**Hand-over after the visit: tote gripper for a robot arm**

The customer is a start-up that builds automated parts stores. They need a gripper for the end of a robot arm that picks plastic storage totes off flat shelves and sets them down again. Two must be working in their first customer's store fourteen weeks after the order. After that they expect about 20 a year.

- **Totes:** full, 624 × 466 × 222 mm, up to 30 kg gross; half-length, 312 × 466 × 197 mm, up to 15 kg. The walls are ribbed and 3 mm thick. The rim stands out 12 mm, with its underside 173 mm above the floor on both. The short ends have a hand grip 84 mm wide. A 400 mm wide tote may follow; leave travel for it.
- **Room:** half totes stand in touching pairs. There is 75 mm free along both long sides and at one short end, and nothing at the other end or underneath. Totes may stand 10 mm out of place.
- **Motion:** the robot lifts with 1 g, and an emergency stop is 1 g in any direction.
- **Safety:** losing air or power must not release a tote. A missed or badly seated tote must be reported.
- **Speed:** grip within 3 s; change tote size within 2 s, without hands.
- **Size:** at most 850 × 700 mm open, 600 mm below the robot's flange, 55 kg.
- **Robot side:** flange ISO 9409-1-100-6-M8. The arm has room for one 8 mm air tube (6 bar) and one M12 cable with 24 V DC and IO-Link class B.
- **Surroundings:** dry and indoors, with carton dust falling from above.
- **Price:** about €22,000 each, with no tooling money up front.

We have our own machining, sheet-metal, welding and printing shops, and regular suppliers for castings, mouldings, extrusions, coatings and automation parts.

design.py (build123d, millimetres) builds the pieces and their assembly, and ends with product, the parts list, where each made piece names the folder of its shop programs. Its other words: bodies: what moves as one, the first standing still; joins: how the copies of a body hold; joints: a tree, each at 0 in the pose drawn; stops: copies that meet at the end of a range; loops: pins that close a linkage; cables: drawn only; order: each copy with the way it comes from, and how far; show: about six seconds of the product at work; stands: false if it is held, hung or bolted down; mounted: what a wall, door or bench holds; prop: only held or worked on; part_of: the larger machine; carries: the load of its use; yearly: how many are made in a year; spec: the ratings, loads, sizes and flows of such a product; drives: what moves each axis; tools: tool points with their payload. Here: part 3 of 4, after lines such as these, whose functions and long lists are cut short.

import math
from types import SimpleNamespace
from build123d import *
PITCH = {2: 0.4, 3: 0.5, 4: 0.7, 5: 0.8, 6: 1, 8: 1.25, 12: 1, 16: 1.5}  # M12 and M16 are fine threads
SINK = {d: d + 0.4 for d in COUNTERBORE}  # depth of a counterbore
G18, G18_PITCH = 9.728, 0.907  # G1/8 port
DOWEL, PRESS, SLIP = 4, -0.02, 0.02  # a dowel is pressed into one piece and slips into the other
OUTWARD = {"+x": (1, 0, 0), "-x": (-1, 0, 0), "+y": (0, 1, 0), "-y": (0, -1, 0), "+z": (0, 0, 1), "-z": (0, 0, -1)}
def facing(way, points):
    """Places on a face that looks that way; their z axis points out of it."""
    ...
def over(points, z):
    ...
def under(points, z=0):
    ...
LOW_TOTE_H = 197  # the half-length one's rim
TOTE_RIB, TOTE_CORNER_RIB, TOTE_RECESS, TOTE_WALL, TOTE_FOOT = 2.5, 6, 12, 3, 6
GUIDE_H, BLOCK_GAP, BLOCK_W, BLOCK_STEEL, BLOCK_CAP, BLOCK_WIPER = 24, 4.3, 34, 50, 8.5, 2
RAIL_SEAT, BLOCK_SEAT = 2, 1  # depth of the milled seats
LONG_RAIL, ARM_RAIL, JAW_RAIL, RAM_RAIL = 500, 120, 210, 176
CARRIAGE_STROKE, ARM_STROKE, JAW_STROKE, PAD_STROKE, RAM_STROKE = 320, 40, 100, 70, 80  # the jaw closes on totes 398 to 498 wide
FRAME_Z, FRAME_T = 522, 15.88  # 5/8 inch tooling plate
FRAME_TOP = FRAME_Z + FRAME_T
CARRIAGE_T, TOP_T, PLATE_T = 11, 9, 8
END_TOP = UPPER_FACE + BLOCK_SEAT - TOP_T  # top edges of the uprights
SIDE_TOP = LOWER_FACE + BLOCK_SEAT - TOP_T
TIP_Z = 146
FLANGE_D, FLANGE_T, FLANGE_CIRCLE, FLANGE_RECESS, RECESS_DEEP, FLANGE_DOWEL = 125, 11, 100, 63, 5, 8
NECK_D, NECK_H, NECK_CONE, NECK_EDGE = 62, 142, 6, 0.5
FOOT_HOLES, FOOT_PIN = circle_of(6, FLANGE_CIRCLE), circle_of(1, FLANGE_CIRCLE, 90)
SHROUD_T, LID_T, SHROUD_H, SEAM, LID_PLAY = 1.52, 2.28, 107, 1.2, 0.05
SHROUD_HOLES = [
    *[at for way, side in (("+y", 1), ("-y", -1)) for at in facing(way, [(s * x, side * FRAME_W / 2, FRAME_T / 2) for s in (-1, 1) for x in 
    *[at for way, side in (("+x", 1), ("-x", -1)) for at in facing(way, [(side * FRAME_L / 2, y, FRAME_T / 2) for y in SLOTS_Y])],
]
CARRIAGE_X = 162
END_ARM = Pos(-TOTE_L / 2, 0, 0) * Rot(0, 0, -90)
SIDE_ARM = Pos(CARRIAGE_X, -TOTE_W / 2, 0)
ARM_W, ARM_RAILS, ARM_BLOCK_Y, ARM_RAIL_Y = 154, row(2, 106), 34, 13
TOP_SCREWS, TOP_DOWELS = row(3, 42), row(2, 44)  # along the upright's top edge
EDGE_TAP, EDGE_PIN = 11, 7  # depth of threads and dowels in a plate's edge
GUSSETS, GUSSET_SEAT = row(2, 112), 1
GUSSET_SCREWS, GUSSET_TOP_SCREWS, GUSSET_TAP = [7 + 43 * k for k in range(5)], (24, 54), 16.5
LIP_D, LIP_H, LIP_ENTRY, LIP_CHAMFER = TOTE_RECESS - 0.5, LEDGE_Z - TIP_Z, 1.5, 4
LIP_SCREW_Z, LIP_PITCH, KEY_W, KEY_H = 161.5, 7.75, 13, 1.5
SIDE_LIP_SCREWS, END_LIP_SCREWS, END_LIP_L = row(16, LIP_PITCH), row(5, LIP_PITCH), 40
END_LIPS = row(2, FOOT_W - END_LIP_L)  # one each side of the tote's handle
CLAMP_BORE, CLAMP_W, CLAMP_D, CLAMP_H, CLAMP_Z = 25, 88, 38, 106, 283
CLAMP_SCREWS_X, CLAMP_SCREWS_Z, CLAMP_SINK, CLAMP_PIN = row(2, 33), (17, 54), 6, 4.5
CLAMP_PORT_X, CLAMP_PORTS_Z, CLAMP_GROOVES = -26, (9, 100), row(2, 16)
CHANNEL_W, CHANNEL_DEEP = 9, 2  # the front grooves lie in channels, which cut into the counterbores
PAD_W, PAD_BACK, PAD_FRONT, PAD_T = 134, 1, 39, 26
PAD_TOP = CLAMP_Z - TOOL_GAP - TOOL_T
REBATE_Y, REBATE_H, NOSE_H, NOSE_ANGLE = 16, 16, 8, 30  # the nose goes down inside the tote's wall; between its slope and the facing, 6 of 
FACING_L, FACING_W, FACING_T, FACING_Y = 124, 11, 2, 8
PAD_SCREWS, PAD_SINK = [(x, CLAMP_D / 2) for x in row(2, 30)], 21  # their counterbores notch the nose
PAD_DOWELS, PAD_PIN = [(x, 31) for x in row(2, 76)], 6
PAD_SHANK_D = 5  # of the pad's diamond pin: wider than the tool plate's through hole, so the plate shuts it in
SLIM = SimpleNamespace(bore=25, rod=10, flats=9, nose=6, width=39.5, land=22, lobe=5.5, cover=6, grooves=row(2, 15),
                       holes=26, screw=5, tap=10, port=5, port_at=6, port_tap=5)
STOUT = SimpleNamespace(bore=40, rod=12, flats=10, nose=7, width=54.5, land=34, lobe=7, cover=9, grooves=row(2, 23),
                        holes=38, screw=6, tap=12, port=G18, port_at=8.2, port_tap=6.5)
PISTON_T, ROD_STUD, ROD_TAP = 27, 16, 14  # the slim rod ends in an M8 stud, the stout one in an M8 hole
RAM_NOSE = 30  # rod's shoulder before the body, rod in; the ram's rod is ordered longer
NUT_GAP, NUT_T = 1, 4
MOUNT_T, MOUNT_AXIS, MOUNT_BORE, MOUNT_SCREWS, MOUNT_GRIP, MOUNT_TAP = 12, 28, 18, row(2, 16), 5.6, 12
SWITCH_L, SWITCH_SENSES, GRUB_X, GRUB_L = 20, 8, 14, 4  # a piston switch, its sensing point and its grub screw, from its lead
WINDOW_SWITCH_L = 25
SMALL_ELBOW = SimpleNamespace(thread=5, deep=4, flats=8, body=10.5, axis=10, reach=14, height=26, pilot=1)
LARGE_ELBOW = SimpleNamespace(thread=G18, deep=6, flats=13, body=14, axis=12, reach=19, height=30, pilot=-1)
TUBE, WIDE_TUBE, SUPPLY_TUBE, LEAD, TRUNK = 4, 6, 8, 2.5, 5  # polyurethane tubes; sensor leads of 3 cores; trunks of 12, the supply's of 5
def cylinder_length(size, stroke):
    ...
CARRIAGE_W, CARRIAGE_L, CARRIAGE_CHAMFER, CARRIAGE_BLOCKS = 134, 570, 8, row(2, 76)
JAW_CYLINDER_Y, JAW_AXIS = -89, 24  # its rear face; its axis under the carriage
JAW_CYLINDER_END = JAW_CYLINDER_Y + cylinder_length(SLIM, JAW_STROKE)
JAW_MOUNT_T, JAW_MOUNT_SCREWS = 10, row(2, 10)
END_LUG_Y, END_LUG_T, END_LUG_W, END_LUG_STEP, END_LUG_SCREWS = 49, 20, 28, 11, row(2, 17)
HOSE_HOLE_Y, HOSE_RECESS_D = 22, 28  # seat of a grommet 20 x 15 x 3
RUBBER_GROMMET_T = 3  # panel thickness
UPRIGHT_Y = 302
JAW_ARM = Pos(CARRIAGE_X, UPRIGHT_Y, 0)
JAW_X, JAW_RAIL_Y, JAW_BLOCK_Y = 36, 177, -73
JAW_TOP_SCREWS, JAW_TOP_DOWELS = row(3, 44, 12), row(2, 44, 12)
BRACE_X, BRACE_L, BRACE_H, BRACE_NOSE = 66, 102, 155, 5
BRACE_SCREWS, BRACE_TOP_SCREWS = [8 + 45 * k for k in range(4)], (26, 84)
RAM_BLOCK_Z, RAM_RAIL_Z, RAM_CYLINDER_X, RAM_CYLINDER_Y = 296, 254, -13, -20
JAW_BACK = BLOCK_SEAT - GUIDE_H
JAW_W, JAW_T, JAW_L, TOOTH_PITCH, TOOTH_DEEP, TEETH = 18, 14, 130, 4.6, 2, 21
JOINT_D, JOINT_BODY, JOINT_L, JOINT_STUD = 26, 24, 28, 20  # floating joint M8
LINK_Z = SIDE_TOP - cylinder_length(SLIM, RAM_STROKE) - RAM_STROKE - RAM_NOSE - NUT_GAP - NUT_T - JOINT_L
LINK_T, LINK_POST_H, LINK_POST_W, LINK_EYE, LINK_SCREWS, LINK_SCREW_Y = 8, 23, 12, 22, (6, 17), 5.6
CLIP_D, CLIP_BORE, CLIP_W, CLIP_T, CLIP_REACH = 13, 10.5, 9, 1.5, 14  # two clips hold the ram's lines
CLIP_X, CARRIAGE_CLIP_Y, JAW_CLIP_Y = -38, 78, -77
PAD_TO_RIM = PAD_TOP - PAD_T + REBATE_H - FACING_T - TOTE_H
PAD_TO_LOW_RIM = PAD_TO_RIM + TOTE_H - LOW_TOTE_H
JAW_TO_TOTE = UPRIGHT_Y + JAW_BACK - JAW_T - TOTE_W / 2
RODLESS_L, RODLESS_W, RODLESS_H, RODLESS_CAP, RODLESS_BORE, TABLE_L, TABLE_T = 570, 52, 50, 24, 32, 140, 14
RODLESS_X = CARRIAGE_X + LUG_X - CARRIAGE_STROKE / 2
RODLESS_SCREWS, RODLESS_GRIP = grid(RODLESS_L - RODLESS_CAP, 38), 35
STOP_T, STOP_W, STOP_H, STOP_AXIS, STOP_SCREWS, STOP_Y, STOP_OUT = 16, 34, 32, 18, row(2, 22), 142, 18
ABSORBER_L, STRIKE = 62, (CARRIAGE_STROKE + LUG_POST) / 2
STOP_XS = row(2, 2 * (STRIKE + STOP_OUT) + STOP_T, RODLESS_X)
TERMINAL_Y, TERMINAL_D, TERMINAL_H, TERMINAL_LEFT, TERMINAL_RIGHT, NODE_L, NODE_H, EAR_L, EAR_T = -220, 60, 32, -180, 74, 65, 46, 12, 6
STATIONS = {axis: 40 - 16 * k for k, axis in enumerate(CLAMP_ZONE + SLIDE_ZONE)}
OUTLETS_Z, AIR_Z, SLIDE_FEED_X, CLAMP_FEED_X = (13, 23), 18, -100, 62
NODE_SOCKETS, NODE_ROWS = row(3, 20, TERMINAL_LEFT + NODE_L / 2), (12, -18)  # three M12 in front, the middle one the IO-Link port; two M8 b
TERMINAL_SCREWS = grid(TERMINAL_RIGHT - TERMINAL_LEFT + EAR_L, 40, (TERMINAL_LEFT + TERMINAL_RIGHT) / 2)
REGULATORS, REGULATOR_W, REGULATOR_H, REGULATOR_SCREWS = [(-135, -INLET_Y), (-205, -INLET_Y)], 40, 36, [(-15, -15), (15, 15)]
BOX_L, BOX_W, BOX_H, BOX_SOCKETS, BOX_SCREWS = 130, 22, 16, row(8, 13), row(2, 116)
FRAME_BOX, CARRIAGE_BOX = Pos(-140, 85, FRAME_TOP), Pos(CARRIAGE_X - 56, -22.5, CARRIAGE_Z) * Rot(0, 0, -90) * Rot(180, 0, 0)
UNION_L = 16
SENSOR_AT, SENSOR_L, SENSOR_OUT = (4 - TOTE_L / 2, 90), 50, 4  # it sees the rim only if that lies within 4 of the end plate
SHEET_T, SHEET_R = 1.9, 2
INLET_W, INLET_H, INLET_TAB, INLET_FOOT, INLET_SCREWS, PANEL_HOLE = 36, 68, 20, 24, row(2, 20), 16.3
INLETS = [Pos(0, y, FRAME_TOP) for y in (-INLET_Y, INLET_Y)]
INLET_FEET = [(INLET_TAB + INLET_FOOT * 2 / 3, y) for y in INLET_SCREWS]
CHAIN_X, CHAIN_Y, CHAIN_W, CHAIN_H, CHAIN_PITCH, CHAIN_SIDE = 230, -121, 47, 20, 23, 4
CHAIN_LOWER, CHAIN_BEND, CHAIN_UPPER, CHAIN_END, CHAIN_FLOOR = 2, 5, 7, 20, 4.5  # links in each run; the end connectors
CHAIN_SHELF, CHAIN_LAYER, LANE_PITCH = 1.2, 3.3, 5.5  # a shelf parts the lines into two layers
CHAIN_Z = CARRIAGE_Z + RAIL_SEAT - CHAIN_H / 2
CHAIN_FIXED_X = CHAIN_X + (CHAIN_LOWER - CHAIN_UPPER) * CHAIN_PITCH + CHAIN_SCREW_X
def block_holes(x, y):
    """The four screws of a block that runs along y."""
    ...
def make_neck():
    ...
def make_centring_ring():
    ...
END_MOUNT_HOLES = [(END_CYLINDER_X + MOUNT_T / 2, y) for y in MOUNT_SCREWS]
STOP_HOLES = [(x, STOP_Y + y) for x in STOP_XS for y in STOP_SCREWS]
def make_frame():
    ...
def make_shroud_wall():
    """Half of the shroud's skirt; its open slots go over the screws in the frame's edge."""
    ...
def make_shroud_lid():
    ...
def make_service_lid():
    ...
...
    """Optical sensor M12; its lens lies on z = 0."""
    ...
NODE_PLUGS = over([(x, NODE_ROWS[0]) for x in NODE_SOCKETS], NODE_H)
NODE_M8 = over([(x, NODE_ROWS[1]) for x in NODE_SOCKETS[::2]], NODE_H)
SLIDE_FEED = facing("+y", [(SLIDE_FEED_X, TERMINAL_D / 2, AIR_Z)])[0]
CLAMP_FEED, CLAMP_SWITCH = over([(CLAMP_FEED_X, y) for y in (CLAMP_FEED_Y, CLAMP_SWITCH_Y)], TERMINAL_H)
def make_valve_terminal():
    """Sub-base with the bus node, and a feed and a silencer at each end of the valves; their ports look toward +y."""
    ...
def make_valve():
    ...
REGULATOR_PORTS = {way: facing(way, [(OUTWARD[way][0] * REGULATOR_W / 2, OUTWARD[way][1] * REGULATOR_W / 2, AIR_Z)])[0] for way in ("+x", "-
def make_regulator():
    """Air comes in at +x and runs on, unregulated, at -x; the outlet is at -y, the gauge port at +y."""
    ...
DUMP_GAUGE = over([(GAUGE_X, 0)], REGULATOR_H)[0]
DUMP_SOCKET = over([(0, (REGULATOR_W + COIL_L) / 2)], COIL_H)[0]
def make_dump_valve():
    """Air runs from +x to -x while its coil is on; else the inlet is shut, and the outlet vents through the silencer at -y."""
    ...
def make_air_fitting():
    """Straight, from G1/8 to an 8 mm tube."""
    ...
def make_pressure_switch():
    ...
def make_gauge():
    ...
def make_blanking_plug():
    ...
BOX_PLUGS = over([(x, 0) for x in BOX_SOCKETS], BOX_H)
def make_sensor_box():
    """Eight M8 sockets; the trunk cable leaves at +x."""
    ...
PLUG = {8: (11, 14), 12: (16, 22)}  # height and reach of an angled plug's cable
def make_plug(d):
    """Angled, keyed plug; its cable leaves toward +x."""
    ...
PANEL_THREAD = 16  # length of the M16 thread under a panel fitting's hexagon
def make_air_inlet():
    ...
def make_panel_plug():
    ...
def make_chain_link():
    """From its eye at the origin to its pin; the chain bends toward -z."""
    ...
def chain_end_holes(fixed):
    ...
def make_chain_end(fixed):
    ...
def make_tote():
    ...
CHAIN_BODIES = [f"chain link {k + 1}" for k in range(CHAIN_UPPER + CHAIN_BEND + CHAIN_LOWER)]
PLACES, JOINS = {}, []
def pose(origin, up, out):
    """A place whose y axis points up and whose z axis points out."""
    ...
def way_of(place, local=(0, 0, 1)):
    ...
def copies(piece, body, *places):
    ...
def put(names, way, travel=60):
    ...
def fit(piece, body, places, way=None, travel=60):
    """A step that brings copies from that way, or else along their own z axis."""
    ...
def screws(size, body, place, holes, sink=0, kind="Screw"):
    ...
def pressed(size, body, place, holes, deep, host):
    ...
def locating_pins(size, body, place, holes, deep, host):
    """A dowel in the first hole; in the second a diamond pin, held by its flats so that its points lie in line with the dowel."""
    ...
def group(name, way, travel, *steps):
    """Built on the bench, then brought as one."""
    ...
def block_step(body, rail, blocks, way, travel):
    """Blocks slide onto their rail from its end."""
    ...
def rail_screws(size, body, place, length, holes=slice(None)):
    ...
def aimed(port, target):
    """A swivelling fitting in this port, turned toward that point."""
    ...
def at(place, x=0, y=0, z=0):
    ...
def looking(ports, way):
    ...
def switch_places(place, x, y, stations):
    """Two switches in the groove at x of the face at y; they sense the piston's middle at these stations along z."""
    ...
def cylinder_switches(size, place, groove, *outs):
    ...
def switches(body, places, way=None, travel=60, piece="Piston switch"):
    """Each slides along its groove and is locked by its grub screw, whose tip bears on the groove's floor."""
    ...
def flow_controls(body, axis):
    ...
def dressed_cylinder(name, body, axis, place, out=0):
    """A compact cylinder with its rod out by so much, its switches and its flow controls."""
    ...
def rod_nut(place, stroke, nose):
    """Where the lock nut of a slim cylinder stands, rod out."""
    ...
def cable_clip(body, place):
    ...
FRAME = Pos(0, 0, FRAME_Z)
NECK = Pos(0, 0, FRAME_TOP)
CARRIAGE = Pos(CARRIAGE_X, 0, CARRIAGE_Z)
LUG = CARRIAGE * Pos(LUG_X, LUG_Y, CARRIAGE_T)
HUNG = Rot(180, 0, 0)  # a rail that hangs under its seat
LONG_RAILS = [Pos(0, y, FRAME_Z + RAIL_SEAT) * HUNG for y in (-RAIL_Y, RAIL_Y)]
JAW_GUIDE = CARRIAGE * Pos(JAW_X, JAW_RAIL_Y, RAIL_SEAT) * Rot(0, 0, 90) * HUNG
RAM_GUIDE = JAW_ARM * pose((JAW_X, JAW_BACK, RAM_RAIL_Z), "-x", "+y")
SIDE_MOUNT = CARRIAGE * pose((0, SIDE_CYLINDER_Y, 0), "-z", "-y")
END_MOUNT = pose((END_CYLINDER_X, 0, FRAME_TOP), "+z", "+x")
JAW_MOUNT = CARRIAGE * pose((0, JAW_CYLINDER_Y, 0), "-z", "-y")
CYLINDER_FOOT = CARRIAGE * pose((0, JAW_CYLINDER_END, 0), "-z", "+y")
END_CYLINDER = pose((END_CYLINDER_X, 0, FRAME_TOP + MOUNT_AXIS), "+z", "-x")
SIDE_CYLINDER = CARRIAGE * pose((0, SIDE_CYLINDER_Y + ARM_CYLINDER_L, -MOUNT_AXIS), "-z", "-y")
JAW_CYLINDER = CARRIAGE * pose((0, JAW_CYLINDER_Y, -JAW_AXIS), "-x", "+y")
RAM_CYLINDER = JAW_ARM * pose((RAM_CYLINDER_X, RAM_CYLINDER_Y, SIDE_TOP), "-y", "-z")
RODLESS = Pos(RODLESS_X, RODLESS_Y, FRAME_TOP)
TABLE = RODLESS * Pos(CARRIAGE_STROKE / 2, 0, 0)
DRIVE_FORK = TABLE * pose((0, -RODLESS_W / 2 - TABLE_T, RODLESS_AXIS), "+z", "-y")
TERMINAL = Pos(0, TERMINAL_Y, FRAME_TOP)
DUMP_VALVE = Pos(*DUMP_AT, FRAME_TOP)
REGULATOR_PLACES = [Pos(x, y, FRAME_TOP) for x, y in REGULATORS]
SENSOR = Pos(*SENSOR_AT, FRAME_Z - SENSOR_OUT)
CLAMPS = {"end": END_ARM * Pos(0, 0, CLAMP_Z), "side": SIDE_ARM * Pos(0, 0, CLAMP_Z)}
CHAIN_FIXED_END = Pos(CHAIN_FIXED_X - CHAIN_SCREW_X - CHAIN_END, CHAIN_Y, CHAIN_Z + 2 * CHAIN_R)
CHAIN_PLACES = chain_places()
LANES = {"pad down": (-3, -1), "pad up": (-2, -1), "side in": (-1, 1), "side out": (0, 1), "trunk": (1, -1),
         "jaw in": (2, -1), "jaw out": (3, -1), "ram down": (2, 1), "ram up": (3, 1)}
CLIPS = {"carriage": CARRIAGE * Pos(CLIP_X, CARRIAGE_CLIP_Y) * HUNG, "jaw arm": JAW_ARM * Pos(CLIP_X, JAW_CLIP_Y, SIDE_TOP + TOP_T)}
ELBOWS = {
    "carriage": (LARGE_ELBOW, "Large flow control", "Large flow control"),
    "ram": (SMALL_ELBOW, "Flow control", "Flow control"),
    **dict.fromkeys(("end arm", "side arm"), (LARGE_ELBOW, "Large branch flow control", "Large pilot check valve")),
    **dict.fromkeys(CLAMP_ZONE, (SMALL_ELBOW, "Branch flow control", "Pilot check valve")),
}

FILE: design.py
FITTINGS = {
    "end arm": looking([END_CYLINDER * port for port in cylinder_ports(STOUT, ARM_STROKE)], "+y"),
    "side arm": looking([SIDE_CYLINDER * port for port in cylinder_ports(STOUT, ARM_STROKE)], "+x"),
    "jaw arm": looking([JAW_CYLINDER * port for port in cylinder_ports(SLIM, JAW_STROKE)], "-z"),
    "ram": [looking([RAM_CYLINDER * port], way)[0] for port, way in zip(cylinder_ports(SLIM, RAM_STROKE), ("-x", "+z"))],
    "carriage": [aimed(RODLESS * port, at(RODLESS)) for port in RODLESS_PORTS],
    **{f"{arm} pad": [aimed(clamp * port, at(clamp, 0, 0, z)) for port, z in zip(CLAMP_PORTS, CLAMP_PORTS_Z)] for arm, clamp in CLAMPS.items()},
}
PAD_PISTON = (sum(CLAMP_PORTS_Z) + PAD_STROKE) / 2  # its middle, raised
# A pad's two window switches are each on over one of these strokes. Both: on the long tote's rim; the first alone: on the half-length one's;
# the second alone: raised; neither: no tote. The second ends 5 past where a nose would stand on the half-length tote's wall.
PAD_WINDOWS = [(PAD_TO_RIM - 5, PAD_TO_LOW_RIM + 5), (0, PAD_TOP - PAD_T - LOW_TOTE_H + 5)]
SWITCHES = {  # those of the jaw arm are set to gripping and to open, those of the pads to their windows; the others to both ends
    "end arm": cylinder_switches(STOUT, END_CYLINDER * Rot(0, 0, 90), 0, 0, ARM_STROKE),
    "side arm": cylinder_switches(STOUT, SIDE_CYLINDER * Rot(0, 0, -90), 0, 0, ARM_STROKE),
    "jaw arm": cylinder_switches(SLIM, JAW_CYLINDER, 1, JAW_STROKE - JAW_TO_TOTE, JAW_STROKE),
    "ram": cylinder_switches(SLIM, RAM_CYLINDER, 0, 0, RAM_STROKE),
    "carriage": [RODLESS * Pos(side * (CARRIAGE_STROKE / 2 - SWITCH_SENSES), RODLESS_GROOVES[0], RODLESS_H) * Rot(0, 0, 90 - 90 * side) for side in (-1, 1)],
    **{f"{arm} pad": switch_places(clamp, CLAMP_GROOVES[1], CLAMP_D - CHANNEL_DEEP, [PAD_PISTON - sum(window) / 2 for window in PAD_WINDOWS]) for arm, clamp in CLAMPS.items()},
}
FRAME_PLUGS = [FRAME_BOX * place * Rot(0, 0, turn) for place, turn in zip(BOX_PLUGS, (90, -90, -90, -90, -90, 90, -90, 90))]
CARRIAGE_PLUGS = [CARRIAGE_BOX * place * Rot(0, 0, -90) for place in BOX_PLUGS][::-1]
TERMINAL_PLUGS = [TERMINAL * place * Rot(0, 0, 90) for place in NODE_PLUGS]
DUMP_PLUGS = looking([DUMP_VALVE * DUMP_SOCKET, TERMINAL * NODE_M8[0]], "-x")
PRESSURE_PLUG = TERMINAL * NODE_M8[1]
PRESSURE_SWITCHES = [REGULATOR_PLACES[0] * REGULATOR_PORTS["+y"], TERMINAL * CLAMP_SWITCH]


def arm_guides(arm, place, top, rail_body, size, nipple):
    steps = []
    for x in ARM_RAILS:
        rail = place * Pos(x, ARM_RAIL_Y, top + TOP_T - BLOCK_SEAT + GUIDE_H) * Rot(0, 0, 90) * HUNG
        outward = way_of(rail, (-1, 0, 0))
        rail_step = fit("Arm rail", rail_body, [rail], outward if arm == "side" else None, ARM_RAIL + 10)  # the carriage's seats are open at the end
        cap_step = fit("Rail cap", rail_body, [rail * Pos(-ARM_RAIL / 2, 0, 0) * Rot(0, 0, 180)], outward, 20)
        JOINS.append([cap_step["put"][0], rail_step["put"][0], "clamp"])
        steps += [rail_step, rail_screws(size, rail_body, rail, ARM_RAIL),
                  block_step(f"{arm} arm", rail, [Pos(ARM_BLOCK_Y - ARM_RAIL_Y, 0, 0) * Rot(0, 0, nipple)], outward, ARM_RAIL + 10), cap_step]
    return steps


def upright_steps(name, body, plate, top_dowels, gusset_name, gussets, gusset_holes, inward):
    return [
        fit(name, body, [plate]),
        pressed("4x12", body, plate, facing("+y", [(x, 0, PLATE_T / 2) for x in top_dowels]), EDGE_PIN, f"{name}-1"),
        fit(gusset_name, body, gussets, inward),
        screws("M4x12", body, plate, over(gusset_holes, PLATE_T), SINK[4]),
    ]


def top_steps(name, body, top, holes):
    return [fit(name, body, [top]), screws("M4x12", body, top, over(holes, TOP_T), BLOCK_SEAT + SINK[4])]


def lip_arm(arm, place, top, lip_name, lips, lip_screws):
    """Upright, gussets, top plate and lips."""
    body, name, inward = f"{arm} arm", arm.capitalize(), way_of(place, (0, 1, 0))
    plate = place * pose((0, 0, top), "+z", "-y")
    gussets = [place * pose((x - PLATE_T / 2, 0, top), "+z", "+x") for x in GUSSETS]
    steps = upright_steps(f"{name} plate", body, plate, TOP_DOWELS, "Gusset", gussets, [(x, -y) for x in GUSSETS for y in GUSSET_SCREWS], inward)
    steps += top_steps(f"{name} top plate", body, place * Pos(0, 0, top), ARM_TOP_HOLES)
    for x in lips:
        seat = place * pose((x, 0, LIP_SCREW_Z), "+z", "+y")
        steps += [fit(lip_name, body, [seat]), screws("M3x16", body, seat, over([(u, 0) for u in lip_screws], LIP_D), SINK[3])]
    return [*steps, *locating_pins("4x8", body, plate, under([(0, CLAMP_Z + z - top) for z in CLAMP_SCREWS_Z]), CLAMP_PIN, f"{name} plate-1")]


def rim_clamp(arm, place):
    """Guided cylinder with its pad."""
    body, slide, clamp = f"{arm} arm", f"{arm} pad", CLAMPS[arm]
    pad = place * Pos(0, 0, PAD_TOP - PAD_T)
    unit = [*copies("Guided cylinder", body, clamp), *copies("Guided slide", slide, clamp)]
    pad_step = fit("Pad", slide, [pad])
    facing_step = fit("Pad facing", slide, [pad * Pos(0, FACING_Y, REBATE_H - FACING_T)], "-z")
    JOINS.append([facing_step["put"][0], pad_step["put"][0], "glue"])
    return [
        *group(f"{arm} clamp", way_of(place, (0, 1, 0)), 150,
               pad_step, facing_step, *locating_pins("4x12", slide, pad, over(PAD_DOWELS, PAD_T), PAD_PIN, pad_step["put"][0]),
               put(unit, "+z"), screws("M5x12", slide, pad, under(PAD_SCREWS), PAD_SINK),
               *switches(body, SWITCHES[slide], "+z", CLAMP_H, "Window switch")),
        screws("M5x40", body, clamp, CLAMP_FIXINGS, CLAMP_SINK),
        *flow_controls(body, slide),
    ]


def jaw_arm():
    top, plate = JAW_ARM * Pos(0, 0, SIDE_TOP), JAW_ARM * pose((0, 0, SIDE_TOP), "+z", "+y")
    jaw = JAW_ARM * pose((JAW_X, JAW_BACK, TIP_Z), "+z", "-y")
    link = JAW_ARM * Pos(RAM_CYLINDER_X, RAM_CYLINDER_Y, LINK_Z)
    return [
        *upright_steps("Jaw upright", "jaw arm", plate, [-x for x in JAW_TOP_DOWELS], "Jaw gusset",
                       [JAW_ARM * pose((BRACE_X + PLATE_T / 2, 0, SIDE_TOP), "+z", "-x")], [(-BRACE_X, -y) for y in BRACE_SCREWS], "-y"),
        *top_steps("Jaw top plate", "jaw arm", top, JAW_TOP_HOLES),
        *cable_clip("jaw arm", CLIPS["jaw arm"]),
        *group("ram", "-y", 150,
               fit("Jaw", "ram", [jaw]), fit("Ram rail", "ram", [RAM_GUIDE]), rail_screws("M4x16", "ram", RAM_GUIDE, RAM_RAIL, slice(1, None)),
               block_step("jaw arm", RAM_GUIDE, [Pos(RAM_RAIL_Z - RAM_BLOCK_Z, 0, 0)], "+z", 100)),
        screws("M4x8", "jaw arm", plate, over(RAM_BLOCK_HOLES, PLATE_T), SINK[4]),
        *group("ram drive", "-x", 100,
               *dressed_cylinder("Ram", "jaw arm", "ram", RAM_CYLINDER, RAM_STROKE), fit("Nut M8", "ram", [rod_nut(RAM_CYLINDER, RAM_STROKE, RAM_NOSE)]),
               fit("Floating joint", "ram", [link * Pos(0, 0, JOINT_L)], "-z"), fit("Ram link", "ram", [link], "-z"),
               fit("Lock nut M8", "ram", [link * Pos(0, 0, -LINK_T) * HUNG])),
        screws("M5x12", "jaw arm", top, over(RAM_CYLINDER_HOLES, TOP_T), SINK[5]),
        screws("M4x20", "ram", jaw, facing("+x", [(JAW_W / 2, LINK_Z + z - TIP_Z, LINK_SCREW_Y) for z in LINK_SCREWS]), SINK[4]),
    ]


def arm_drive(axis, body, cylinder, block):
    return [
        *dressed_cylinder("Arm", body, axis, cylinder),
        fit("Arm spool", axis, [cylinder * ARM_ROD_END]),
        fit("Cylinder mount", body, [block]),
        screws("M6x16", body, block, mount_holes(STOUT, MOUNT_AXIS, MOUNT_T), SINK[6]),
    ]


def jaw_drive():
    nut = rod_nut(JAW_CYLINDER, JAW_STROKE, SLIM.nose)
    return [
        *dressed_cylinder("Jaw", "carriage", "jaw arm", JAW_CYLINDER, JAW_STROKE),
        fit("Nut M8", "jaw arm", [nut]), fit("Spool", "jaw arm", [nut * Pos(0, 0, NUT_T)]),
        fit("Jaw mount", "carriage", [JAW_MOUNT]), screws("M5x12", "carriage", JAW_MOUNT, mount_holes(SLIM, JAW_AXIS, JAW_MOUNT_T), SINK[5]),
        fit("Cylinder foot", "carriage", [CYLINDER_FOOT], "+z"), screws("M5x16", "carriage", CYLINDER_FOOT, over(FOOT_SCREWS, JAW_MOUNT_T)),
    ]


def sensor_box(body, place, plugs):
    return [fit("Sensor box", body, [place]), screws("M4x20", body, place, over([(x, 0) for x in BOX_SCREWS], BOX_H), SINK[4]), fit("Plug M8", body, plugs, travel=20)]


def carriage_steps():
    return [
        fit("Carriage", "carriage", [CARRIAGE]),
        pressed("4x12", "carriage", CARRIAGE, over(CARRIAGE_LUG_PINS, CARRIAGE_T), 8, "Carriage-1"),
        fit("Carriage lug", "carriage", [LUG]),
        screws("M6x16", "carriage", CARRIAGE, under(CARRIAGE_LUG_HOLES), SINK[6]),
        *sensor_box("carriage", CARRIAGE_BOX, CARRIAGE_PLUGS),
        *cable_clip("carriage", CLIPS["carriage"]),
        *group("side drive", "-z", 80, *arm_drive("side arm", "carriage", SIDE_CYLINDER, SIDE_MOUNT)),
        screws("M5x14", "carriage", CARRIAGE, over(SIDE_MOUNT_HOLES, CARRIAGE_T), SINK[5]),
        *group("jaw drive", "-z", 80, *jaw_drive()),
        screws("M4x12", "carriage", CARRIAGE, over(JAW_MOUNT_HOLES, CARRIAGE_T), SINK[4]),
        screws("M5x16", "carriage", CARRIAGE, over(FOOT_SLOTS, CARRIAGE_T), SINK[5]),
    ]


def chain_steps():
    names = copies("Chain fixed end", "frame", CHAIN_FIXED_END)
    names += [copies("Chain link", body, place)[0] for body, place in zip(CHAIN_BODIES, CHAIN_PLACES)]
    names += copies("Chain moving end", "carriage", CHAIN_PLACES[-1])
    return [
        fit("Chain riser", "frame", [Pos(CHAIN_FIXED_X, CHAIN_Y, FRAME_TOP)]),
        *[{"put": [name], "in_place": "threaded"} for name in names],  # down through the frame's slot
        screws("M4x25", "frame", CHAIN_FIXED_END, chain_end_holes(True), kind="Countersunk screw"),
        screws("M4x12", "carriage", CHAIN_PLACES[-1], chain_end_holes(False), kind="Countersunk screw"),
    ]

def stop_steps():
    steps = []
    for x, side, way in zip(STOP_XS, (-1, 1), ("+x", "-x")):
        absorber = pose((RODLESS_X + side * STRIKE, STOP_Y, FRAME_TOP + STOP_AXIS), "+z", way)
        steps += group(f"stop {way}", "+z", 100,
                       fit("Stop block", "frame", [absorber * Pos(0, -STOP_AXIS, -STOP_OUT - STOP_T)]), fit("Shock absorber", "frame", [absorber]),
                       fit("Nut M12", "frame", [absorber * Pos(0, 0, -STOP_OUT - STOP_T) * HUNG]))
    return steps


def service_steps():
    """Valves, air preparation and the inlets, on top of the frame."""
    first, second = REGULATOR_PLACES
    steps = [
        put([*copies("Valve terminal", "frame", TERMINAL), *copies("Valve", "frame", *[TERMINAL * Pos(x, 0, TERMINAL_H) for x in STATIONS.values()])], "+z"),
        screws("M5x16", "frame", TERMINAL, over(TERMINAL_SCREWS, EAR_T)),
        fit("Plug M12", "frame", TERMINAL_PLUGS[::2], travel=30),
        fit("IO-Link plug", "frame", TERMINAL_PLUGS[1:2], travel=30),
        *group("main air", "+z", 100, fit("Dump valve", "frame", [DUMP_VALVE]), fit("Air fitting", "frame", [DUMP_VALVE * REGULATOR_PORTS["+x"]])),
        *group("slide air", "+z", 100, fit("Regulator", "frame", [first]), fit("Pressure switch", "frame", PRESSURE_SWITCHES[:1]),
               fit("Air fitting", "frame", [first * REGULATOR_PORTS["+x"]])),
        *group("clamp air", "+z", 100, fit("Regulator", "frame", [second]), fit("Gauge", "frame", [second * REGULATOR_PORTS["+y"]]),
               fit("Air fitting", "frame", [second * REGULATOR_PORTS["+x"]]), fit("Blanking plug", "frame", [second * REGULATOR_PORTS["-x"]])),
        *[screws("M4x45", "frame", place, over(REGULATOR_SCREWS, REGULATOR_H)) for place in (DUMP_VALVE, *REGULATOR_PLACES)],
        fit("Gauge", "frame", [DUMP_VALVE * DUMP_GAUGE]),
        fit("Pressure switch", "frame", PRESSURE_SWITCHES[1:]),
        fit("Plug M8", "frame", [*DUMP_PLUGS, PRESSURE_PLUG], travel=20),
        *sensor_box("frame", FRAME_BOX, FRAME_PLUGS),
        fit("Tote sensor", "frame", [SENSOR]), fit("Nut M12", "frame", [Pos(*SENSOR_AT, FRAME_TOP)]),
    ]
    JOINS.append(["Blanking plug-1", "Regulator-2", "press"])  # the teeth of the push-in port's collet hold it
    for place, fitting in zip(INLETS, ("Air inlet", "Panel plug")):
        steps += group(fitting.lower(), "+z", 150, fit("Inlet bracket", "frame", [place]), fit(fitting, "frame", [place * Pos(0, 0, INLET_H)]),
                       fit("Nut M16", "frame", [place * Pos(0, 0, INLET_H - SHEET_T) * HUNG], travel=20))
        steps.append(screws("M5x12", "frame", place, over(INLET_FEET, SHEET_T)))
    return steps


def shroud_steps():
    steps = []
    for k, (top, turn, way) in enumerate((("Shroud lid", 0, "+x"), ("Service lid", 180, "-x")), 1):
        steps += group(f"shroud {way}", way, 400, fit("Shroud wall", "frame", [FRAME * Rot(0, 0, turn)]), fit(top, "frame", [FRAME * Pos(0, 0, SHROUD_H - LID_T)]))
        JOINS.append([f"{top}-1", f"Shroud wall-{k}", "weld"])  # TIG, stitched from inside
    ways = sorted({way_of(hole) for hole in SHROUD_HOLES})
    return steps + [screws("M5x10", "frame", FRAME, [hole for hole in SHROUD_HOLES if way_of(hole) == way], -SHROUD_T, "Button screw") for way in ways]


END_LUG = END_ARM * Pos(0, END_LUG_Y, END_TOP + TOP_T)
JOINS.append(["Grommet-1", "End top plate-1", "snap"])
JOINS.append(["Centring ring-1", "Neck-1", "glue"])  # retaining compound
ORDER = [  # every screw and spool goes in with medium threadlocker
    fit("Neck", "frame", [NECK]),
    fit("Centring ring", "frame", [NECK * Pos(0, 0, NECK_H - RECESS_DEEP)]),
    pressed("8x16", "frame", NECK, under(FOOT_PIN), 8, "Neck-1"),
    fit("Frame", "frame", [FRAME], "-z"),
    screws("M8x16", "frame", FRAME, under(FOOT_HOLES), SINK[8]),
    *group("end drive", "+z", 100, *arm_drive("end arm", "frame", END_CYLINDER, END_MOUNT)),
    screws("M5x14", "frame", FRAME, under(END_MOUNT_HOLES), FRAME_T - MOUNT_GRIP),
    *stop_steps(),
    screws("M5x16", "frame", FRAME, under(STOP_HOLES), FRAME_T - MOUNT_GRIP),
    *[step for rail in LONG_RAILS for step in (
        fit("Long rail", "frame", [rail]), rail_screws("M4x20", "frame", rail, LONG_RAIL),
        block_step("carriage", rail, [Pos(CARRIAGE_X + x, 0, 0) * Rot(0, 0, 180 * (x < 0)) for x in CARRIAGE_BLOCKS], "+x", 180))],
    *arm_guides("end", END_ARM, END_TOP, "frame", "M4x20", 0),
    *group("carriage", "-z", 200, *carriage_steps()),
    screws("M4x8", "carriage", CARRIAGE, under(CARRIAGE_BLOCK_HOLES), RAIL_SEAT + SINK[4]),
    *chain_steps(),
    *arm_guides("side", SIDE_ARM, SIDE_TOP, "carriage", "M4x16", 180),
    fit("Jaw rail", "carriage", [JAW_GUIDE]),
    rail_screws("M4x16", "carriage", JAW_GUIDE, JAW_RAIL),
    block_step("jaw arm", JAW_GUIDE, [Pos(UPRIGHT_Y + JAW_BLOCK_Y - JAW_RAIL_Y, 0, 0)], "+y", 100),
    *group("end arm", "-z", 150,
           *lip_arm("end", END_ARM, END_TOP, "End lip", END_LIPS, END_LIP_SCREWS),
           fit("Grommet", "end arm", [END_ARM * Pos(0, HOSE_HOLE_Y, END_TOP + RUBBER_GROMMET_T)], "-z", 20),
           *group("end lug", "+z", 60, fit("End lug", "end arm", [END_LUG]), pressed("4x12", "end arm", END_LUG, under([(0, 0)]), EDGE_PIN, "End lug-1")),
           screws("M5x12", "end arm", END_ARM * Pos(0, 0, END_TOP), under([(x, END_LUG_Y) for x in END_LUG_SCREWS]), SINK[5])),
    screws("M4x8", "end arm", END_ARM * Pos(0, 0, END_TOP), under(ARM_BLOCK_HOLES), SINK[4]),
    *group("side arm", "-z", 100, *lip_arm("side", SIDE_ARM, SIDE_TOP, "Side lip", [0], SIDE_LIP_SCREWS)),
    screws("M4x8", "side arm", SIDE_ARM * Pos(0, 0, SIDE_TOP), under(ARM_BLOCK_HOLES), SINK[4]),
    *group("jaw arm", "-z", 100, *jaw_arm()),
    screws("M4x8", "jaw arm", JAW_ARM * Pos(0, 0, SIDE_TOP), under(block_holes(JAW_X, JAW_BLOCK_Y)), SINK[4]),
    *rim_clamp("end", END_ARM),
    *rim_clamp("side", SIDE_ARM),
    *group("carriage drive", "+z", 100,
           put([*copies("Rodless cylinder", "frame", RODLESS), *copies("Rodless table", "carriage", TABLE)], "+z"),
           fit("Drive fork", "carriage", [DRIVE_FORK]), screws("M6x14", "carriage", DRIVE_FORK, DRIVE_HOLES, SINK[6]),
           *switches("frame", SWITCHES["carriage"], travel=150)),
    screws("M5x45", "frame", RODLESS, over(RODLESS_SCREWS, RODLESS_GRIP)),
    *flow_controls("frame", "carriage"),
    *service_steps(),
    *shroud_steps(),
    # The tote lies on the lips, and is no part of the frame; the robot lowers the open gripper over it
    {"put": copies("Tote", "frame", Pos(0, 0, 0)), "path": [[0, TOTE_RECESS + 1, 0], [TOTE_RECESS + 1, 0, 0], [0, 0, -100]]},
]


# ================================================================ tubes and cables
# The ties that bundle them, and that hold them to the chain's ends, are left out
BEND = 3.5  # radius of a bend, in diameters
DECK = FRAME_Z + SHROUD_H - 7  # the highest run under the lids
LOOP_Y, LOOP_Z = JAW_CYLINDER_Y - 8, SIDE_TOP - 64  # the side pad's leads lie in a loop under the side arm's cylinder
DROP_X = CHAIN_X - CHAIN_END - 15.5  # the side arm's and side pad's tubes turn down beside that cylinder; the others pass behind it
PAST_LUG = STOP_XS[0] - 22  # the rodless cylinder's lines cross to it where the lug never comes
PLUG_X = CARRIAGE_X - SLIM.width / 2 - SMALL_ELBOW.axis - 3.5  # where leads rise to the carriage's sensor box


def on(body, *points):
    return [(body, Vector(p)) for p in points]


def route(d, *corners):
    """A tube or cable from corner to corner; each corner rides on its body and is rounded."""
    legs = [b - a for (_, a), (_, b) in zip(corners, corners[1:])]
    through = [(*corners[0], legs[0])]
    for (body, corner), before, after in zip(corners[1:], legs, legs[1:]):
        reach = BEND * d * math.tan(math.radians(before.get_angle(after) / 2))
        arc = [(body, corner - before.normalized() * reach, before), (body, corner + after.normalized() * reach, after)]
        through += arc if reach > 0.5 else [(body, corner, max(before, after, key=abs))]
    through.append((*corners[-1], legs[-1]))
    apart = [point for point, following in zip(through, through[1:]) if (following[1] - point[1]).length > 1] + through[-1:]
    return {"d": d, "finish": "grey plastic" if d in (LEAD, TRUNK) else "light grey plastic",
            "through": [[body, [round(v, 2) for v in point], [round(v, 3) for v in way.normalized()]] for body, point, way in apart]}


def mouth(axis, port):
    size = ELBOWS[axis][0]
    return at(FITTINGS[axis][port], size.reach, 0, size.axis)


def pilot_tube(axis, body):
    """From the branch of one port's flow control to the other port's check valve."""
    size = ELBOWS[axis][0]
    return route(TUBE, *on(body, *[at(fitting, 0, side * size.pilot * size.reach, size.axis) for fitting, side in zip(FITTINGS[axis], (-1, 1))]))


def outlet(axis, upper, y=None, z=None):
    """A valve's port, or a point before it."""
    port = Vector(STATIONS[axis], TERMINAL_Y + TERMINAL_D / 2 + 2, FRAME_TOP + OUTLETS_Z[upper] + 2 * upper * (axis == "carriage"))
    return Vector(port.X, port.Y if y is None else y, port.Z if z is None else z)


def plug_end(plug, d=8, before=0):
    return at(plug, PLUG[d][1] + before, 0, PLUG[d][0])


def in_lane(lane, x, z=None):
    """A point in line with a lane of the chain's lower run, or under it."""
    across, layer = LANES[lane]
    return Vector(x, CHAIN_Y + across * LANE_PITCH, CHAIN_Z + layer * CHAIN_LAYER if z is None else z)


def through_chain(d, start, lane, end):
    """From the frame, link by link through the chain, to the carriage."""
    across, layer = LANES[lane]
    offset = Pos(0, across * LANE_PITCH, -layer * CHAIN_LAYER)
    entry, leave = at(CHAIN_FIXED_END * offset), at(CHAIN_PLACES[-1] * offset, CHAIN_END)
    head = route(d, *start, *on("frame", entry - Vector(12, 0, 0), entry))
    links = [[body, [round(v, 2) for v in at(place * offset, CHAIN_PITCH / 2)], way_of(place, (1, 0, 0))] for body, place in zip(CHAIN_BODIES, CHAIN_PLACES)]
    return {**head, "through": head["through"] + links + route(d, *on("carriage", leave), *end)["through"]}


def chain_tube(axis, upper, lane, *end):
    """A valve's two tubes run one over the other to their lanes, those of the outer layer over those of the inner."""
    y, layer = in_lane(lane, 0).Y, LANES[lane][1]
    z = at(CHAIN_FIXED_END).Z - layer * CHAIN_LAYER + 5 * (upper - (layer > 0))
    start = outlet(axis, upper), outlet(axis, upper, TERMINAL_Y + 40), outlet(axis, upper, TERMINAL_Y + 62, z), outlet(axis, upper, y, z), (55, y, z)
    return through_chain(TUBE, on("frame", *start), lane, end)


def pad_lead(arm, place, upper):
    """From a switch up the guided cylinder's face."""
    x, y, start = CLAMP_GROOVES[1], CLAMP_D + 18.5 - 3.5 * upper, at(SWITCHES[f"{arm} pad"][upper])
    return on(f"{arm} arm", start, at(place, x, y, start.Z), at(place, x, y, LOOP_Z - 3.5 + 3.5 * upper))


def hose_hole(x, y):
    """From over the open end arm, down through the grommet in its top plate."""
    high, low = [at(END_ARM, x, HOSE_HOLE_Y + y, END_TOP + z) for z in (TOP_T + 12, -15)]
    return Vector(high.X - ARM_STROKE, high.Y, 0), on("end arm", high, low)


def end_pad_tube(upper):
    (x, y, _), down = hose_hole(-2, 2.5 - 5 * upper)
    rise, deck, end = TERMINAL_Y + 56 - 8 * upper, DECK - 5 * upper, mouth("end pad", upper)
    face = [at(END_ARM, 4, CLAMP_D + 15 - 5 * upper, z) for z in (LOOP_Z + 30, end.Z)]
    return route(TUBE, *on("frame", outlet("end pad", upper), outlet("end pad", upper, rise), outlet("end pad", upper, rise, deck), (x, rise, deck), (x, y, deck)),
                 *down, *on("end arm", *face, end))


def end_pad_lead(upper):
    (x, y, _), down = hose_hole(2.5, 2.5 - 5 * upper)
    plug = FRAME_PLUGS[2 - upper]
    turn = plug_end(plug, before=12.5 - 3.5 * upper)
    return route(LEAD, *pad_lead("end", END_ARM, upper), *down[::-1], *on("frame", (x, y, turn.Z), (x, turn.Y, turn.Z), turn, plug_end(plug)))


def end_arm_tube(upper):
    end, rise = mouth("end arm", upper), TERMINAL_Y + 56 - 8 * upper
    y, deck = end.Y + 16 + 6 * upper, end.Z + 5 * upper
    return route(TUBE, *on("frame", outlet("end arm", upper), outlet("end arm", upper, rise), outlet("end arm", upper, rise, deck), outlet("end arm", upper, y, deck),
                           (end.X, y, end.Z), end))


def side_arm_tube(port):
    lane, end = ("side out", "side in")[port], mouth("side arm", port)
    x = DROP_X + 1 + 5.5 * port
    low = [in_lane(lane, x, end.Z), (x, end.Y, end.Z)] if port else [(x, end.Y, end.Z)]
    return chain_tube("side arm", 1 - port, lane, *on("carriage", in_lane(lane, DROP_X), *low, end))


def side_pad_tube(port):
    """Down from the chain and across to the arm; the corner between straightens as the arm opens."""
    lane, end = ("pad up", "pad down")[port], mouth("side pad", port)
    z = mouth("side pad", 1).Z - 5 + 5 * port
    low = [(DROP_X, end.Y, z)] + [(DROP_X, end.Y, end.Z)] * (not port)
    return chain_tube("side pad", 1 - port, lane, *on("carriage", in_lane(lane, DROP_X), in_lane(lane, DROP_X, z)), *on("side arm", *low, end))


def side_pad_lead(upper):
    up = pad_lead("side", SIDE_ARM, upper)
    top, y = up[-1][1], LOOP_Y - 3.5 * upper
    return route(LEAD, *up, *on("side arm", (top.X, y, top.Z)), *on("carriage", (PLUG_X, y, top.Z)), *to_carriage_box(3 - upper, 3 - upper, y))


def jaw_tube(port):
    """Down between the two cylinders, and up into a fitting."""
    lane, end = ("jaw out", "jaw in")[port], mouth("jaw arm", port)
    z = end.Z - 15
    low = [in_lane(lane, CARRIAGE_X - 2, z - 5), (end.X + 5, JAW_CYLINDER_Y + 4, z - 5)] if port else [in_lane(lane, CARRIAGE_X + 3, z)]
    return chain_tube("jaw arm", port, lane, *on("carriage", in_lane(lane, DROP_X + 9), *low, (end.X, end.Y, z), end))


def carriage_tube(upper):
    end, low = mouth("carriage", upper), FRAME_TOP + 48 + 7 * upper
    y, high = at(FRAME_BOX).Y + 19, end.Z + 7 * upper
    start = [outlet("carriage", upper, *to) for to in ((), (TERMINAL_Y + 50,), (TERMINAL_Y + 95, low), (45, low), (y, high))]
    return route(WIDE_TUBE, *on("frame", *start, (PAST_LUG, y, high), (PAST_LUG, end.Y, high), end))


def in_clip(body, x, y, z):
    return at(CLIPS[body], -CLIP_REACH, 0, CLIP_D / 2) + Vector(x, y, z)


def ram_tube(upper):
    """Along the carriage, then from clip to clip; the span is longest as drawn, and hangs in a loop as the jaw closes."""
    lane, x, across = ("ram up", "ram down")[upper], CARRIAGE_X - 37.5 - 4.5 * upper, 2.1 - 4.2 * upper
    end, turn = mouth("ram", 1 - upper), in_clip("jaw arm", across, 19 - upper, 1)
    last = [(turn.X, end.Y, end.Z)] if upper else [(turn.X, turn.Y, SIDE_TOP - 16), (end.X, end.Y, SIDE_TOP - 16)]
    corner = in_lane(lane, x)
    return chain_tube("ram", 1 - upper, lane,
                      *on("carriage", corner, (x, CARRIAGE_CLIP_Y - 30, corner.Z), in_clip("carriage", across, -12, 1), in_clip("carriage", across, 10, 1)),
                      *on("jaw arm", in_clip("jaw arm", across, -10, 1), turn, *last, end))


def ram_lead(lower):
    start, across = at(SWITCHES["ram"][lower]), 1.3 - 2.6 * lower
    turn = in_clip("jaw arm", across, 14, -2.9)
    rise = [(start.X, turn.Y, SIDE_TOP - 31), (turn.X, turn.Y, SIDE_TOP - 31)] if lower else [(turn.X, turn.Y, start.Z)]
    return route(LEAD, *on("jaw arm", start, (start.X, turn.Y, start.Z), *rise, turn, in_clip("jaw arm", across, -10, -2.9)),
                 *on("carriage", in_clip("carriage", across, 10, -2.9), in_clip("carriage", across, -16 + 3 * lower, -2.9)),
                 *to_carriage_box(5 - lower, lower, JAW_CYLINDER_END + 4 + 3 * lower))


def to_carriage_box(k, drop, y):
    """A lead runs from y under the plugs, and rises to its own."""
    end = plug_end(CARRIAGE_PLUGS[k])
    z = end.Z - 18 - 3 * drop
    return on("carriage", (PLUG_X, y, z), (PLUG_X, end.Y, z), (PLUG_X, end.Y, end.Z), end)


def to_frame_box(k, before, *corners):
    return route(LEAD, *on("frame", *corners, plug_end(FRAME_PLUGS[k], before=before), plug_end(FRAME_PLUGS[k])))


def to_node(k, *corners):
    return route(TRUNK, *on("frame", *corners, plug_end(TERMINAL_PLUGS[k], 12, 30), plug_end(TERMINAL_PLUGS[k], 12)))


def air_lines():
    dump, first, second = [{way: at(place * port, z=UNION_L if way == "+x" else 2) for way, port in REGULATOR_PORTS.items()} for place in (DUMP_VALVE, *REGULATOR_PLACES)]
    slides, clamps = [at(TERMINAL * feed, z=2) for feed in (SLIDE_FEED, CLAMP_FEED)]
    ahead, high = Vector(0, 18, 0), DECK - 10
    lines = [
        route(SUPPLY_TUBE, *on("frame", at(INLETS[0], z=INLET_H - PANEL_THREAD), at(INLETS[0], z=AIR_Z), dump["+x"])),
        route(SUPPLY_TUBE, *on("frame", dump["-x"], first["+x"])),
        route(SUPPLY_TUBE, *on("frame", first["-x"], second["+x"])),
        route(SUPPLY_TUBE, *on("frame", first["-y"], first["-y"] - ahead, slides + ahead, slides)),
        route(SUPPLY_TUBE, *on("frame", second["-y"], second["-y"] - ahead, (second["-y"].X, clamps.Y, high), (clamps.X, clamps.Y, high), clamps)),
    ]
    lines += [tube(k) for k in (0, 1) for tube in (end_pad_tube, end_arm_tube, carriage_tube, side_pad_tube, side_arm_tube, jaw_tube, ram_tube)]
    return lines + [pilot_tube(*held) for held in (("end arm", "frame"), ("side arm", "carriage"), ("jaw arm", "carriage"), ("end pad", "end arm"), ("side pad", "side arm"))]


def wiring():
    node, gland = plug_end(TERMINAL_PLUGS[2], 12), at(CARRIAGE_BOX, BOX_L / 2 + 6, 0, BOX_H / 2)
    box, panel = at(FRAME_BOX, BOX_L / 2 + 6, 0, BOX_H / 2), at(INLETS[1], z=INLET_H - PANEL_THREAD)
    sensor, (slides, clamps) = at(SENSOR, z=SENSOR_L), [at(place, z=36) for place in PRESSURE_SWITCHES]
    behind, low = at(FRAME_BOX).Y + 30, FRAME_TOP + 32  # a lane behind the frame's box; the level of the trunks
    lane, aside, over_valves = in_lane("trunk", 0).Y, Vector(0, 2.5, 0), clamps + Vector(0, 0, 10)
    lines = [
        through_chain(TRUNK, on("frame", node, (node.X, lane, node.Z), (STATIONS["side pad"], lane, node.Z)), "trunk",
                      on("carriage", in_lane("trunk", DROP_X + 10), in_lane("trunk", DROP_X - 3) + aside, in_lane("trunk", gland.X) + aside, gland)),
        to_node(0, box, (-47, box.Y, box.Z), (-47, 40, low + 6), (-47, -112, low + 6), (NODE_SOCKETS[0], -112, low + 6)),
        to_node(1, panel, (0, panel.Y, low), (-40, 55, low), (-40, -120, low), (NODE_SOCKETS[1], -120, low)),
        to_frame_box(5, 10, sensor, sensor + Vector(0, 0, 17), (at(FRAME_PLUGS[5]).X, behind - 6, sensor.Z + 17)),
        to_frame_box(6, 26, slides, (slides.X, at(FRAME_BOX).Y - 40, slides.Z)),
        route(LEAD, *on("frame", clamps, over_valves, (STATIONS["carriage"] - 14, clamps.Y, over_valves.Z), plug_end(PRESSURE_PLUG, before=12), plug_end(PRESSURE_PLUG))),
        route(LEAD, *on("frame", plug_end(DUMP_PLUGS[0]), plug_end(DUMP_PLUGS[0], before=94), plug_end(DUMP_PLUGS[1], before=11), plug_end(DUMP_PLUGS[1]))),
    ]
    for k in (0, 1):
        rodless, end, side = [at(SWITCHES[name][k]) for name in ("carriage", "end arm", "side arm")]
        jaw, plug = SWITCHES["jaw arm"][k], CARRIAGE_PLUGS[6 + k]
        x, y, z = PAST_LUG + 26 - 5 * k, behind + 4 - 4 * k, rodless.Z + 10
        lines += [
            to_frame_box(7 - 7 * k, 20 - 4 * k, rodless, (rodless.X, rodless.Y, z), (x, rodless.Y + 6 * k, z), (x, y, z), (x, y, plug_end(FRAME_PLUGS[0]).Z)),
            to_frame_box(4 - k, 20 - 4 * k, end, (end.X, plug_end(FRAME_PLUGS[4], before=20 - 4 * k).Y, end.Z)),
            end_pad_lead(k), side_pad_lead(k), ram_lead(k),
            route(LEAD, *on("carriage", at(jaw), at(jaw, z=5), plug_end(plug, before=5), plug_end(plug))),
            route(LEAD, *on("carriage", side, (side.X - 10, side.Y, side.Z)), *to_carriage_box(k, k, side.Y + 25)),
        ]
    return lines


if __name__ == "__main__":
    def each(piece, shape):
        return [place * shape for place in PLACES[piece]]

    assembly = Compound(children=[
        *each("Neck", make_neck()),  # Neck
        *each("Centring ring", make_centring_ring()),  # Centring ring
        *each("Frame", make_frame()),  # Frame
        *each("Shroud wall", make_shroud_wall()),  # Shroud wall
        *each("Shroud lid", make_shroud_lid()),  # Shroud lid
        *each("Service lid", make_service_lid()),  # Service lid
        *each("Carriage", make_carriage()),  # Carriage
        *each("Carriage lug", make_carriage_lug()),  # Carriage lug
        *each("Drive fork", make_drive_fork()),  # Drive fork
        *each("End plate", make_end_plate()),  # End plate
        *each("End top plate", make_end_top_plate()),  # End top plate
        *each("End lip", make_end_lip()),  # End lip
        *each("End lug", make_end_lug()),  # End lug
        *each("Side plate", make_side_plate()),  # Side plate
        *each("Side top plate", make_side_top_plate()),  # Side top plate
        *each("Side lip", make_side_lip()),  # Side lip
        *each("Gusset", make_gusset()),  # Gusset
        *each("Pad", make_pad()),  # Pad
        *each("Pad facing", make_pad_facing()),  # Pad facing
        *each("Jaw upright", make_jaw_upright()),  # Jaw upright
        *each("Jaw top plate", make_jaw_top_plate()),  # Jaw top plate
        *each("Jaw gusset", make_jaw_gusset()),  # Jaw gusset
        *each("Jaw", make_jaw()),  # Jaw
        *each("Ram link", make_ram_link()),  # Ram link
        *each("Spool", make_spool()),  # Spool
        *each("Arm spool", make_arm_spool()),  # Arm spool
        *each("Cylinder mount", make_cylinder_mount()),  # Cylinder mount
        *each("Jaw mount", make_jaw_mount()),  # Jaw mount
        *each("Cylinder foot", make_cylinder_foot()),  # Cylinder foot
        *each("Stop block", make_stop_block()),  # Stop block
        *each("Inlet bracket", make_inlet_bracket()),  # Inlet bracket
        *each("Chain riser", make_chain_riser()),  # Chain riser
        *each("Long rail", make_rail(LONG_RAIL)),  # Long rail
        *each("Arm rail", make_rail(ARM_RAIL)),  # Arm rail
        *each("Jaw rail", make_rail(JAW_RAIL)),  # Jaw rail
        *each("Ram rail", make_rail(RAM_RAIL)),  # Ram rail
        *each("Rail cap", make_rail_cap()),  # Rail cap
        *each("Guide block", make_block()),  # Guide block
        *each("Block caps", make_block_caps()),  # Block caps
        *each("Block wipers", make_block_wipers()),  # Block wipers
        *each("Arm cylinder", make_cylinder(STOUT, ARM_STROKE)),  # Arm cylinder
        *each("Arm rod", make_arm_rod()),  # Arm rod
        *each("Jaw cylinder", make_cylinder(SLIM, JAW_STROKE)),  # Jaw cylinder
        *each("Jaw rod", make_slim_rod(JAW_STROKE, SLIM.nose)),  # Jaw rod
        *each("Ram cylinder", make_cylinder(SLIM, RAM_STROKE)),  # Ram cylinder
        *each("Ram rod", make_slim_rod(RAM_STROKE, RAM_NOSE)),  # Ram rod
        *each("Guided cylinder", make_clamp_body()),  # Guided cylinder
        *each("Guided slide", make_clamp_slide()),  # Guided slide
        *each("Rodless cylinder", make_rodless_barrel()),  # Rodless cylinder
        *each("Rodless table", make_rodless_table()),  # Rodless table
        *each("Flow control", make_flow_control(SMALL_ELBOW, TUBE)),  # Flow control
        *each("Large flow control", make_flow_control(LARGE_ELBOW, WIDE_TUBE)),  # Large flow control
        *each("Branch flow control", make_flow_control(SMALL_ELBOW, TUBE, -SMALL_ELBOW.pilot)),  # Branch flow control
        *each("Large branch flow control", make_flow_control(LARGE_ELBOW, TUBE, -LARGE_ELBOW.pilot)),  # Large branch flow control
        *each("Pilot check valve", make_flow_control(SMALL_ELBOW, TUBE, SMALL_ELBOW.pilot)),  # Pilot check valve
        *each("Large pilot check valve", make_flow_control(LARGE_ELBOW, TUBE, LARGE_ELBOW.pilot)),  # Large pilot check valve
        *each("Piston switch", make_switch(SWITCH_L)),  # Piston switch
        *each("Window switch", make_switch(WINDOW_SWITCH_L)),  # Window switch
        *each("Floating joint", make_floating_joint()),  # Floating joint
        *each("Shock absorber", make_absorber()),  # Shock absorber
        *each("Tote sensor", make_sensor()),  # Tote sensor
        *each("Plug M8", make_plug(8)),  # Plug M8
        *each("Plug M12", make_plug(12)),  # Plug M12
        *each("IO-Link plug", make_plug(12)),  # IO-Link plug
        *each("Valve terminal", make_valve_terminal()),  # Valve terminal
        *each("Valve", make_valve()),  # Valve
        *each("Regulator", make_regulator()),  # Regulator
        *each("Dump valve", make_dump_valve()),  # Dump valve
        *each("Air fitting", make_air_fitting()),  # Air fitting
        *each("Grommet", make_rubber_grommet_grommet()),  # Grommet
        *each("Cable clip", make_cable_clip()),  # Cable clip
        *each("Pressure switch", make_pressure_switch()),  # Pressure switch
        *each("Gauge", make_gauge()),  # Gauge
        *each("Blanking plug", make_blanking_plug()),  # Blanking plug
        *each("Sensor box", make_sensor_box()),  # Sensor box
        *each("Air inlet", make_air_inlet()),  # Air inlet
        *each("Panel plug", make_panel_plug()),  # Panel plug
        *each("Chain link", make_chain_link()),  # Chain link
        *each("Chain fixed end", make_chain_end(True)),  # Chain fixed end
        *each("Chain moving end", make_chain_end(False)),  # Chain moving end
        *each("Tote", make_tote()),  # Tote
        *each("Screw M3x16", make_cap_screw(3, 16)),  # Screw M3x16
        *each("Screw M4x8", make_cap_screw(4, 8)),  # Screw M4x8
        *each("Screw M4x12", make_cap_screw(4, 12)),  # Screw M4x12
        *each("Screw M4x16", make_cap_screw(4, 16)),  # Screw M4x16
        *each("Screw M4x20", make_cap_screw(4, 20)),  # Screw M4x20
        *each("Screw M4x45", make_cap_screw(4, 45)),  # Screw M4x45
        *each("Screw M5x12", make_cap_screw(5, 12)),  # Screw M5x12
        *each("Screw M5x14", make_cap_screw(5, 14)),  # Screw M5x14
        *each("Screw M5x16", make_cap_screw(5, 16)),  # Screw M5x16
        *each("Screw M5x40", make_cap_screw(5, 40)),  # Screw M5x40
        *each("Screw M5x45", make_cap_screw(5, 45)),  # Screw M5x45
        *each("Screw M6x14", make_cap_screw(6, 14)),  # Screw M6x14
        *each("Screw M6x16", make_cap_screw(6, 16)),  # Screw M6x16
        *each("Screw M8x16", make_cap_screw(8, 16)),  # Screw M8x16
        *each("Button screw M5x10", make_button_screw(5, 10)),  # Button screw M5x10
        *each("Countersunk screw M4x12", make_countersunk_screw(4, 12)),  # Countersunk screw M4x12
        *each("Countersunk screw M4x25", make_countersunk_screw(4, 25)),  # Countersunk screw M4x25
        *each("Grub screw M2x4", make_grub_screw(2, GRUB_L)),  # Grub screw M2x4
        *each("Dowel 4x8", make_dowel(4, 8)),  # Dowel 4x8
        *each("Dowel 4x12", make_dowel(4, 12)),  # Dowel 4x12
        *each("Dowel 8x16", make_dowel(8, 16)),  # Dowel 8x16
        *each("Diamond pin 4x8", make_diamond_pin(DOWEL, CLAMP_PIN, 8)),  # Diamond pin 4x8

        *each("Diamond pin 4x12", make_diamond_pin(PAD_SHANK_D, PAD_PIN, 12)),  # Diamond pin 4x12
        *each("Nut M8", make_thin_nut(8)),  # Nut M8
        *each("Lock nut M8", make_lock_nut()),  # Lock nut M8
        *each("Nut M12", make_thin_nut(12)),  # Nut M12
        *each("Nut M16", make_thin_nut(16)),  # Nut M16
    ])


# ================================================================ the product
def made(folder, material, finish, **more):
    return {"folder": folder, "material": material, "finish": finish, **more}


def bought(name, material, finish, grams, *threads):
    return {"bought": name, "material": material, "finish": finish, "grams": grams, "threads": [t for some in threads for t in some]}


def threads(places, d, depth, male=False, pitch=None):
    return [{"male": male, "d": d, "pitch": pitch or PITCH[d], "from": [round(v, 3) for v in at(p)], "to": [round(v, 3) for v in at(p, z=-depth)]} for p in places]


def port_threads(places, d, depth, male=False):
    return threads(places, d, depth, male, G18_PITCH if d == G18 else None)


def compact_cylinder(name, size, stroke, rod_end, rod_threads, grams, rod_grams):
    unit = f"compact air cylinder {size.bore} x {stroke}, ISO 21287, {rod_end}, magnetic piston, rubber bumpers"
    return {
        f"{name} cylinder": bought(unit, "aluminium", "#8c8c8c paint", grams, threads(cylinder_fixings(size, stroke), size.screw, size.tap),
                                   port_threads(cylinder_ports(size, stroke), size.port, size.port_tap)),
        f"{name} rod": bought(unit, "steel", "chrome", rod_grams, rod_threads),
    }


def slim_cylinder(name, stroke, nose):
    longer = f", rod {nose - SLIM.nose} longer" if nose > SLIM.nose else ""
    stud = threads([Pos(0, 0, cylinder_length(SLIM, stroke) + nose + ROD_STUD)], 8, ROD_STUD, True)
    return compact_cylinder(name, SLIM, stroke, f"outside thread M8 x 1.25{longer}", stud, 125 + 2 * stroke, round(30 + 0.62 * (stroke + nose)))


def elbow(kind, size, tube, grams):
    name = f"elbow flow control {kind}residual pressure release button, {'G1/8' if size.thread == G18 else 'M5'}, {tube} mm tube"
    return bought(name, "brass", "#4a4a44 plastic", grams, port_threads(ORIGIN, size.thread, size.deep, True))


def force(bar, bore, rod=0):
    return round(bar / 10 * math.pi / 4 * (bore**2 - rod**2))


def slide(name, on, moves, place, axis, low, high, **more):
    return {"name": name, "type": "slide", "on": on, "moves": moves, "at": list(at(place)), "axis": OUTWARD[axis], "range": [low, high], **more}


ORIGIN = [Pos(0, 0, 0)]
ALUMINIUM, JAW_ALLOY, SHEET_ALLOY = "aluminium 6061-T6", "aluminium 7075-T6", "aluminium 5052-H32"
STAINLESS, STEEL, RUBBER = "stainless steel 304", "steel C45", "rubber NBR"
CLEAR, PLATED, BLACK, OLIVE = "anodised aluminium", "#6f8284 zinc steel", "blackened steel", "#77766a paint"
GUIDE = "guide block for profile rail 15, low and long, 14 kN"
CHAIN = "drag chain 16 x 39, R37, self-supporting, 14 links with shelves, with end connectors"
GUIDED = "guided air cylinder 25 x 70, bronze bushes, magnetic piston, 295 N at 6 bar"
RODLESS_UNIT = "rodless air cylinder 32 x 320, cushioned, magnetic piston, 483 N at 6 bar"
VALVES = "valve terminal, 7 solenoid 5/3 valves with closed centre 24 V DC 0.6 W, two pressure zones, IO-Link class B node with 17 inputs and 1 output"
# A stop of 1 g asks 494 N of the side arm: 300 N for the tote, 124 N for the jaw that pushes it, and 70 N for the two arms.
# It pulls with 629 N, and with 572 N at the 5 bar under which the robot is stopped. The end arm is asked 345 N.
SUPPLY_BAR, SLIDE_BAR, CLAMP_BAR = 6, 5.5, 3
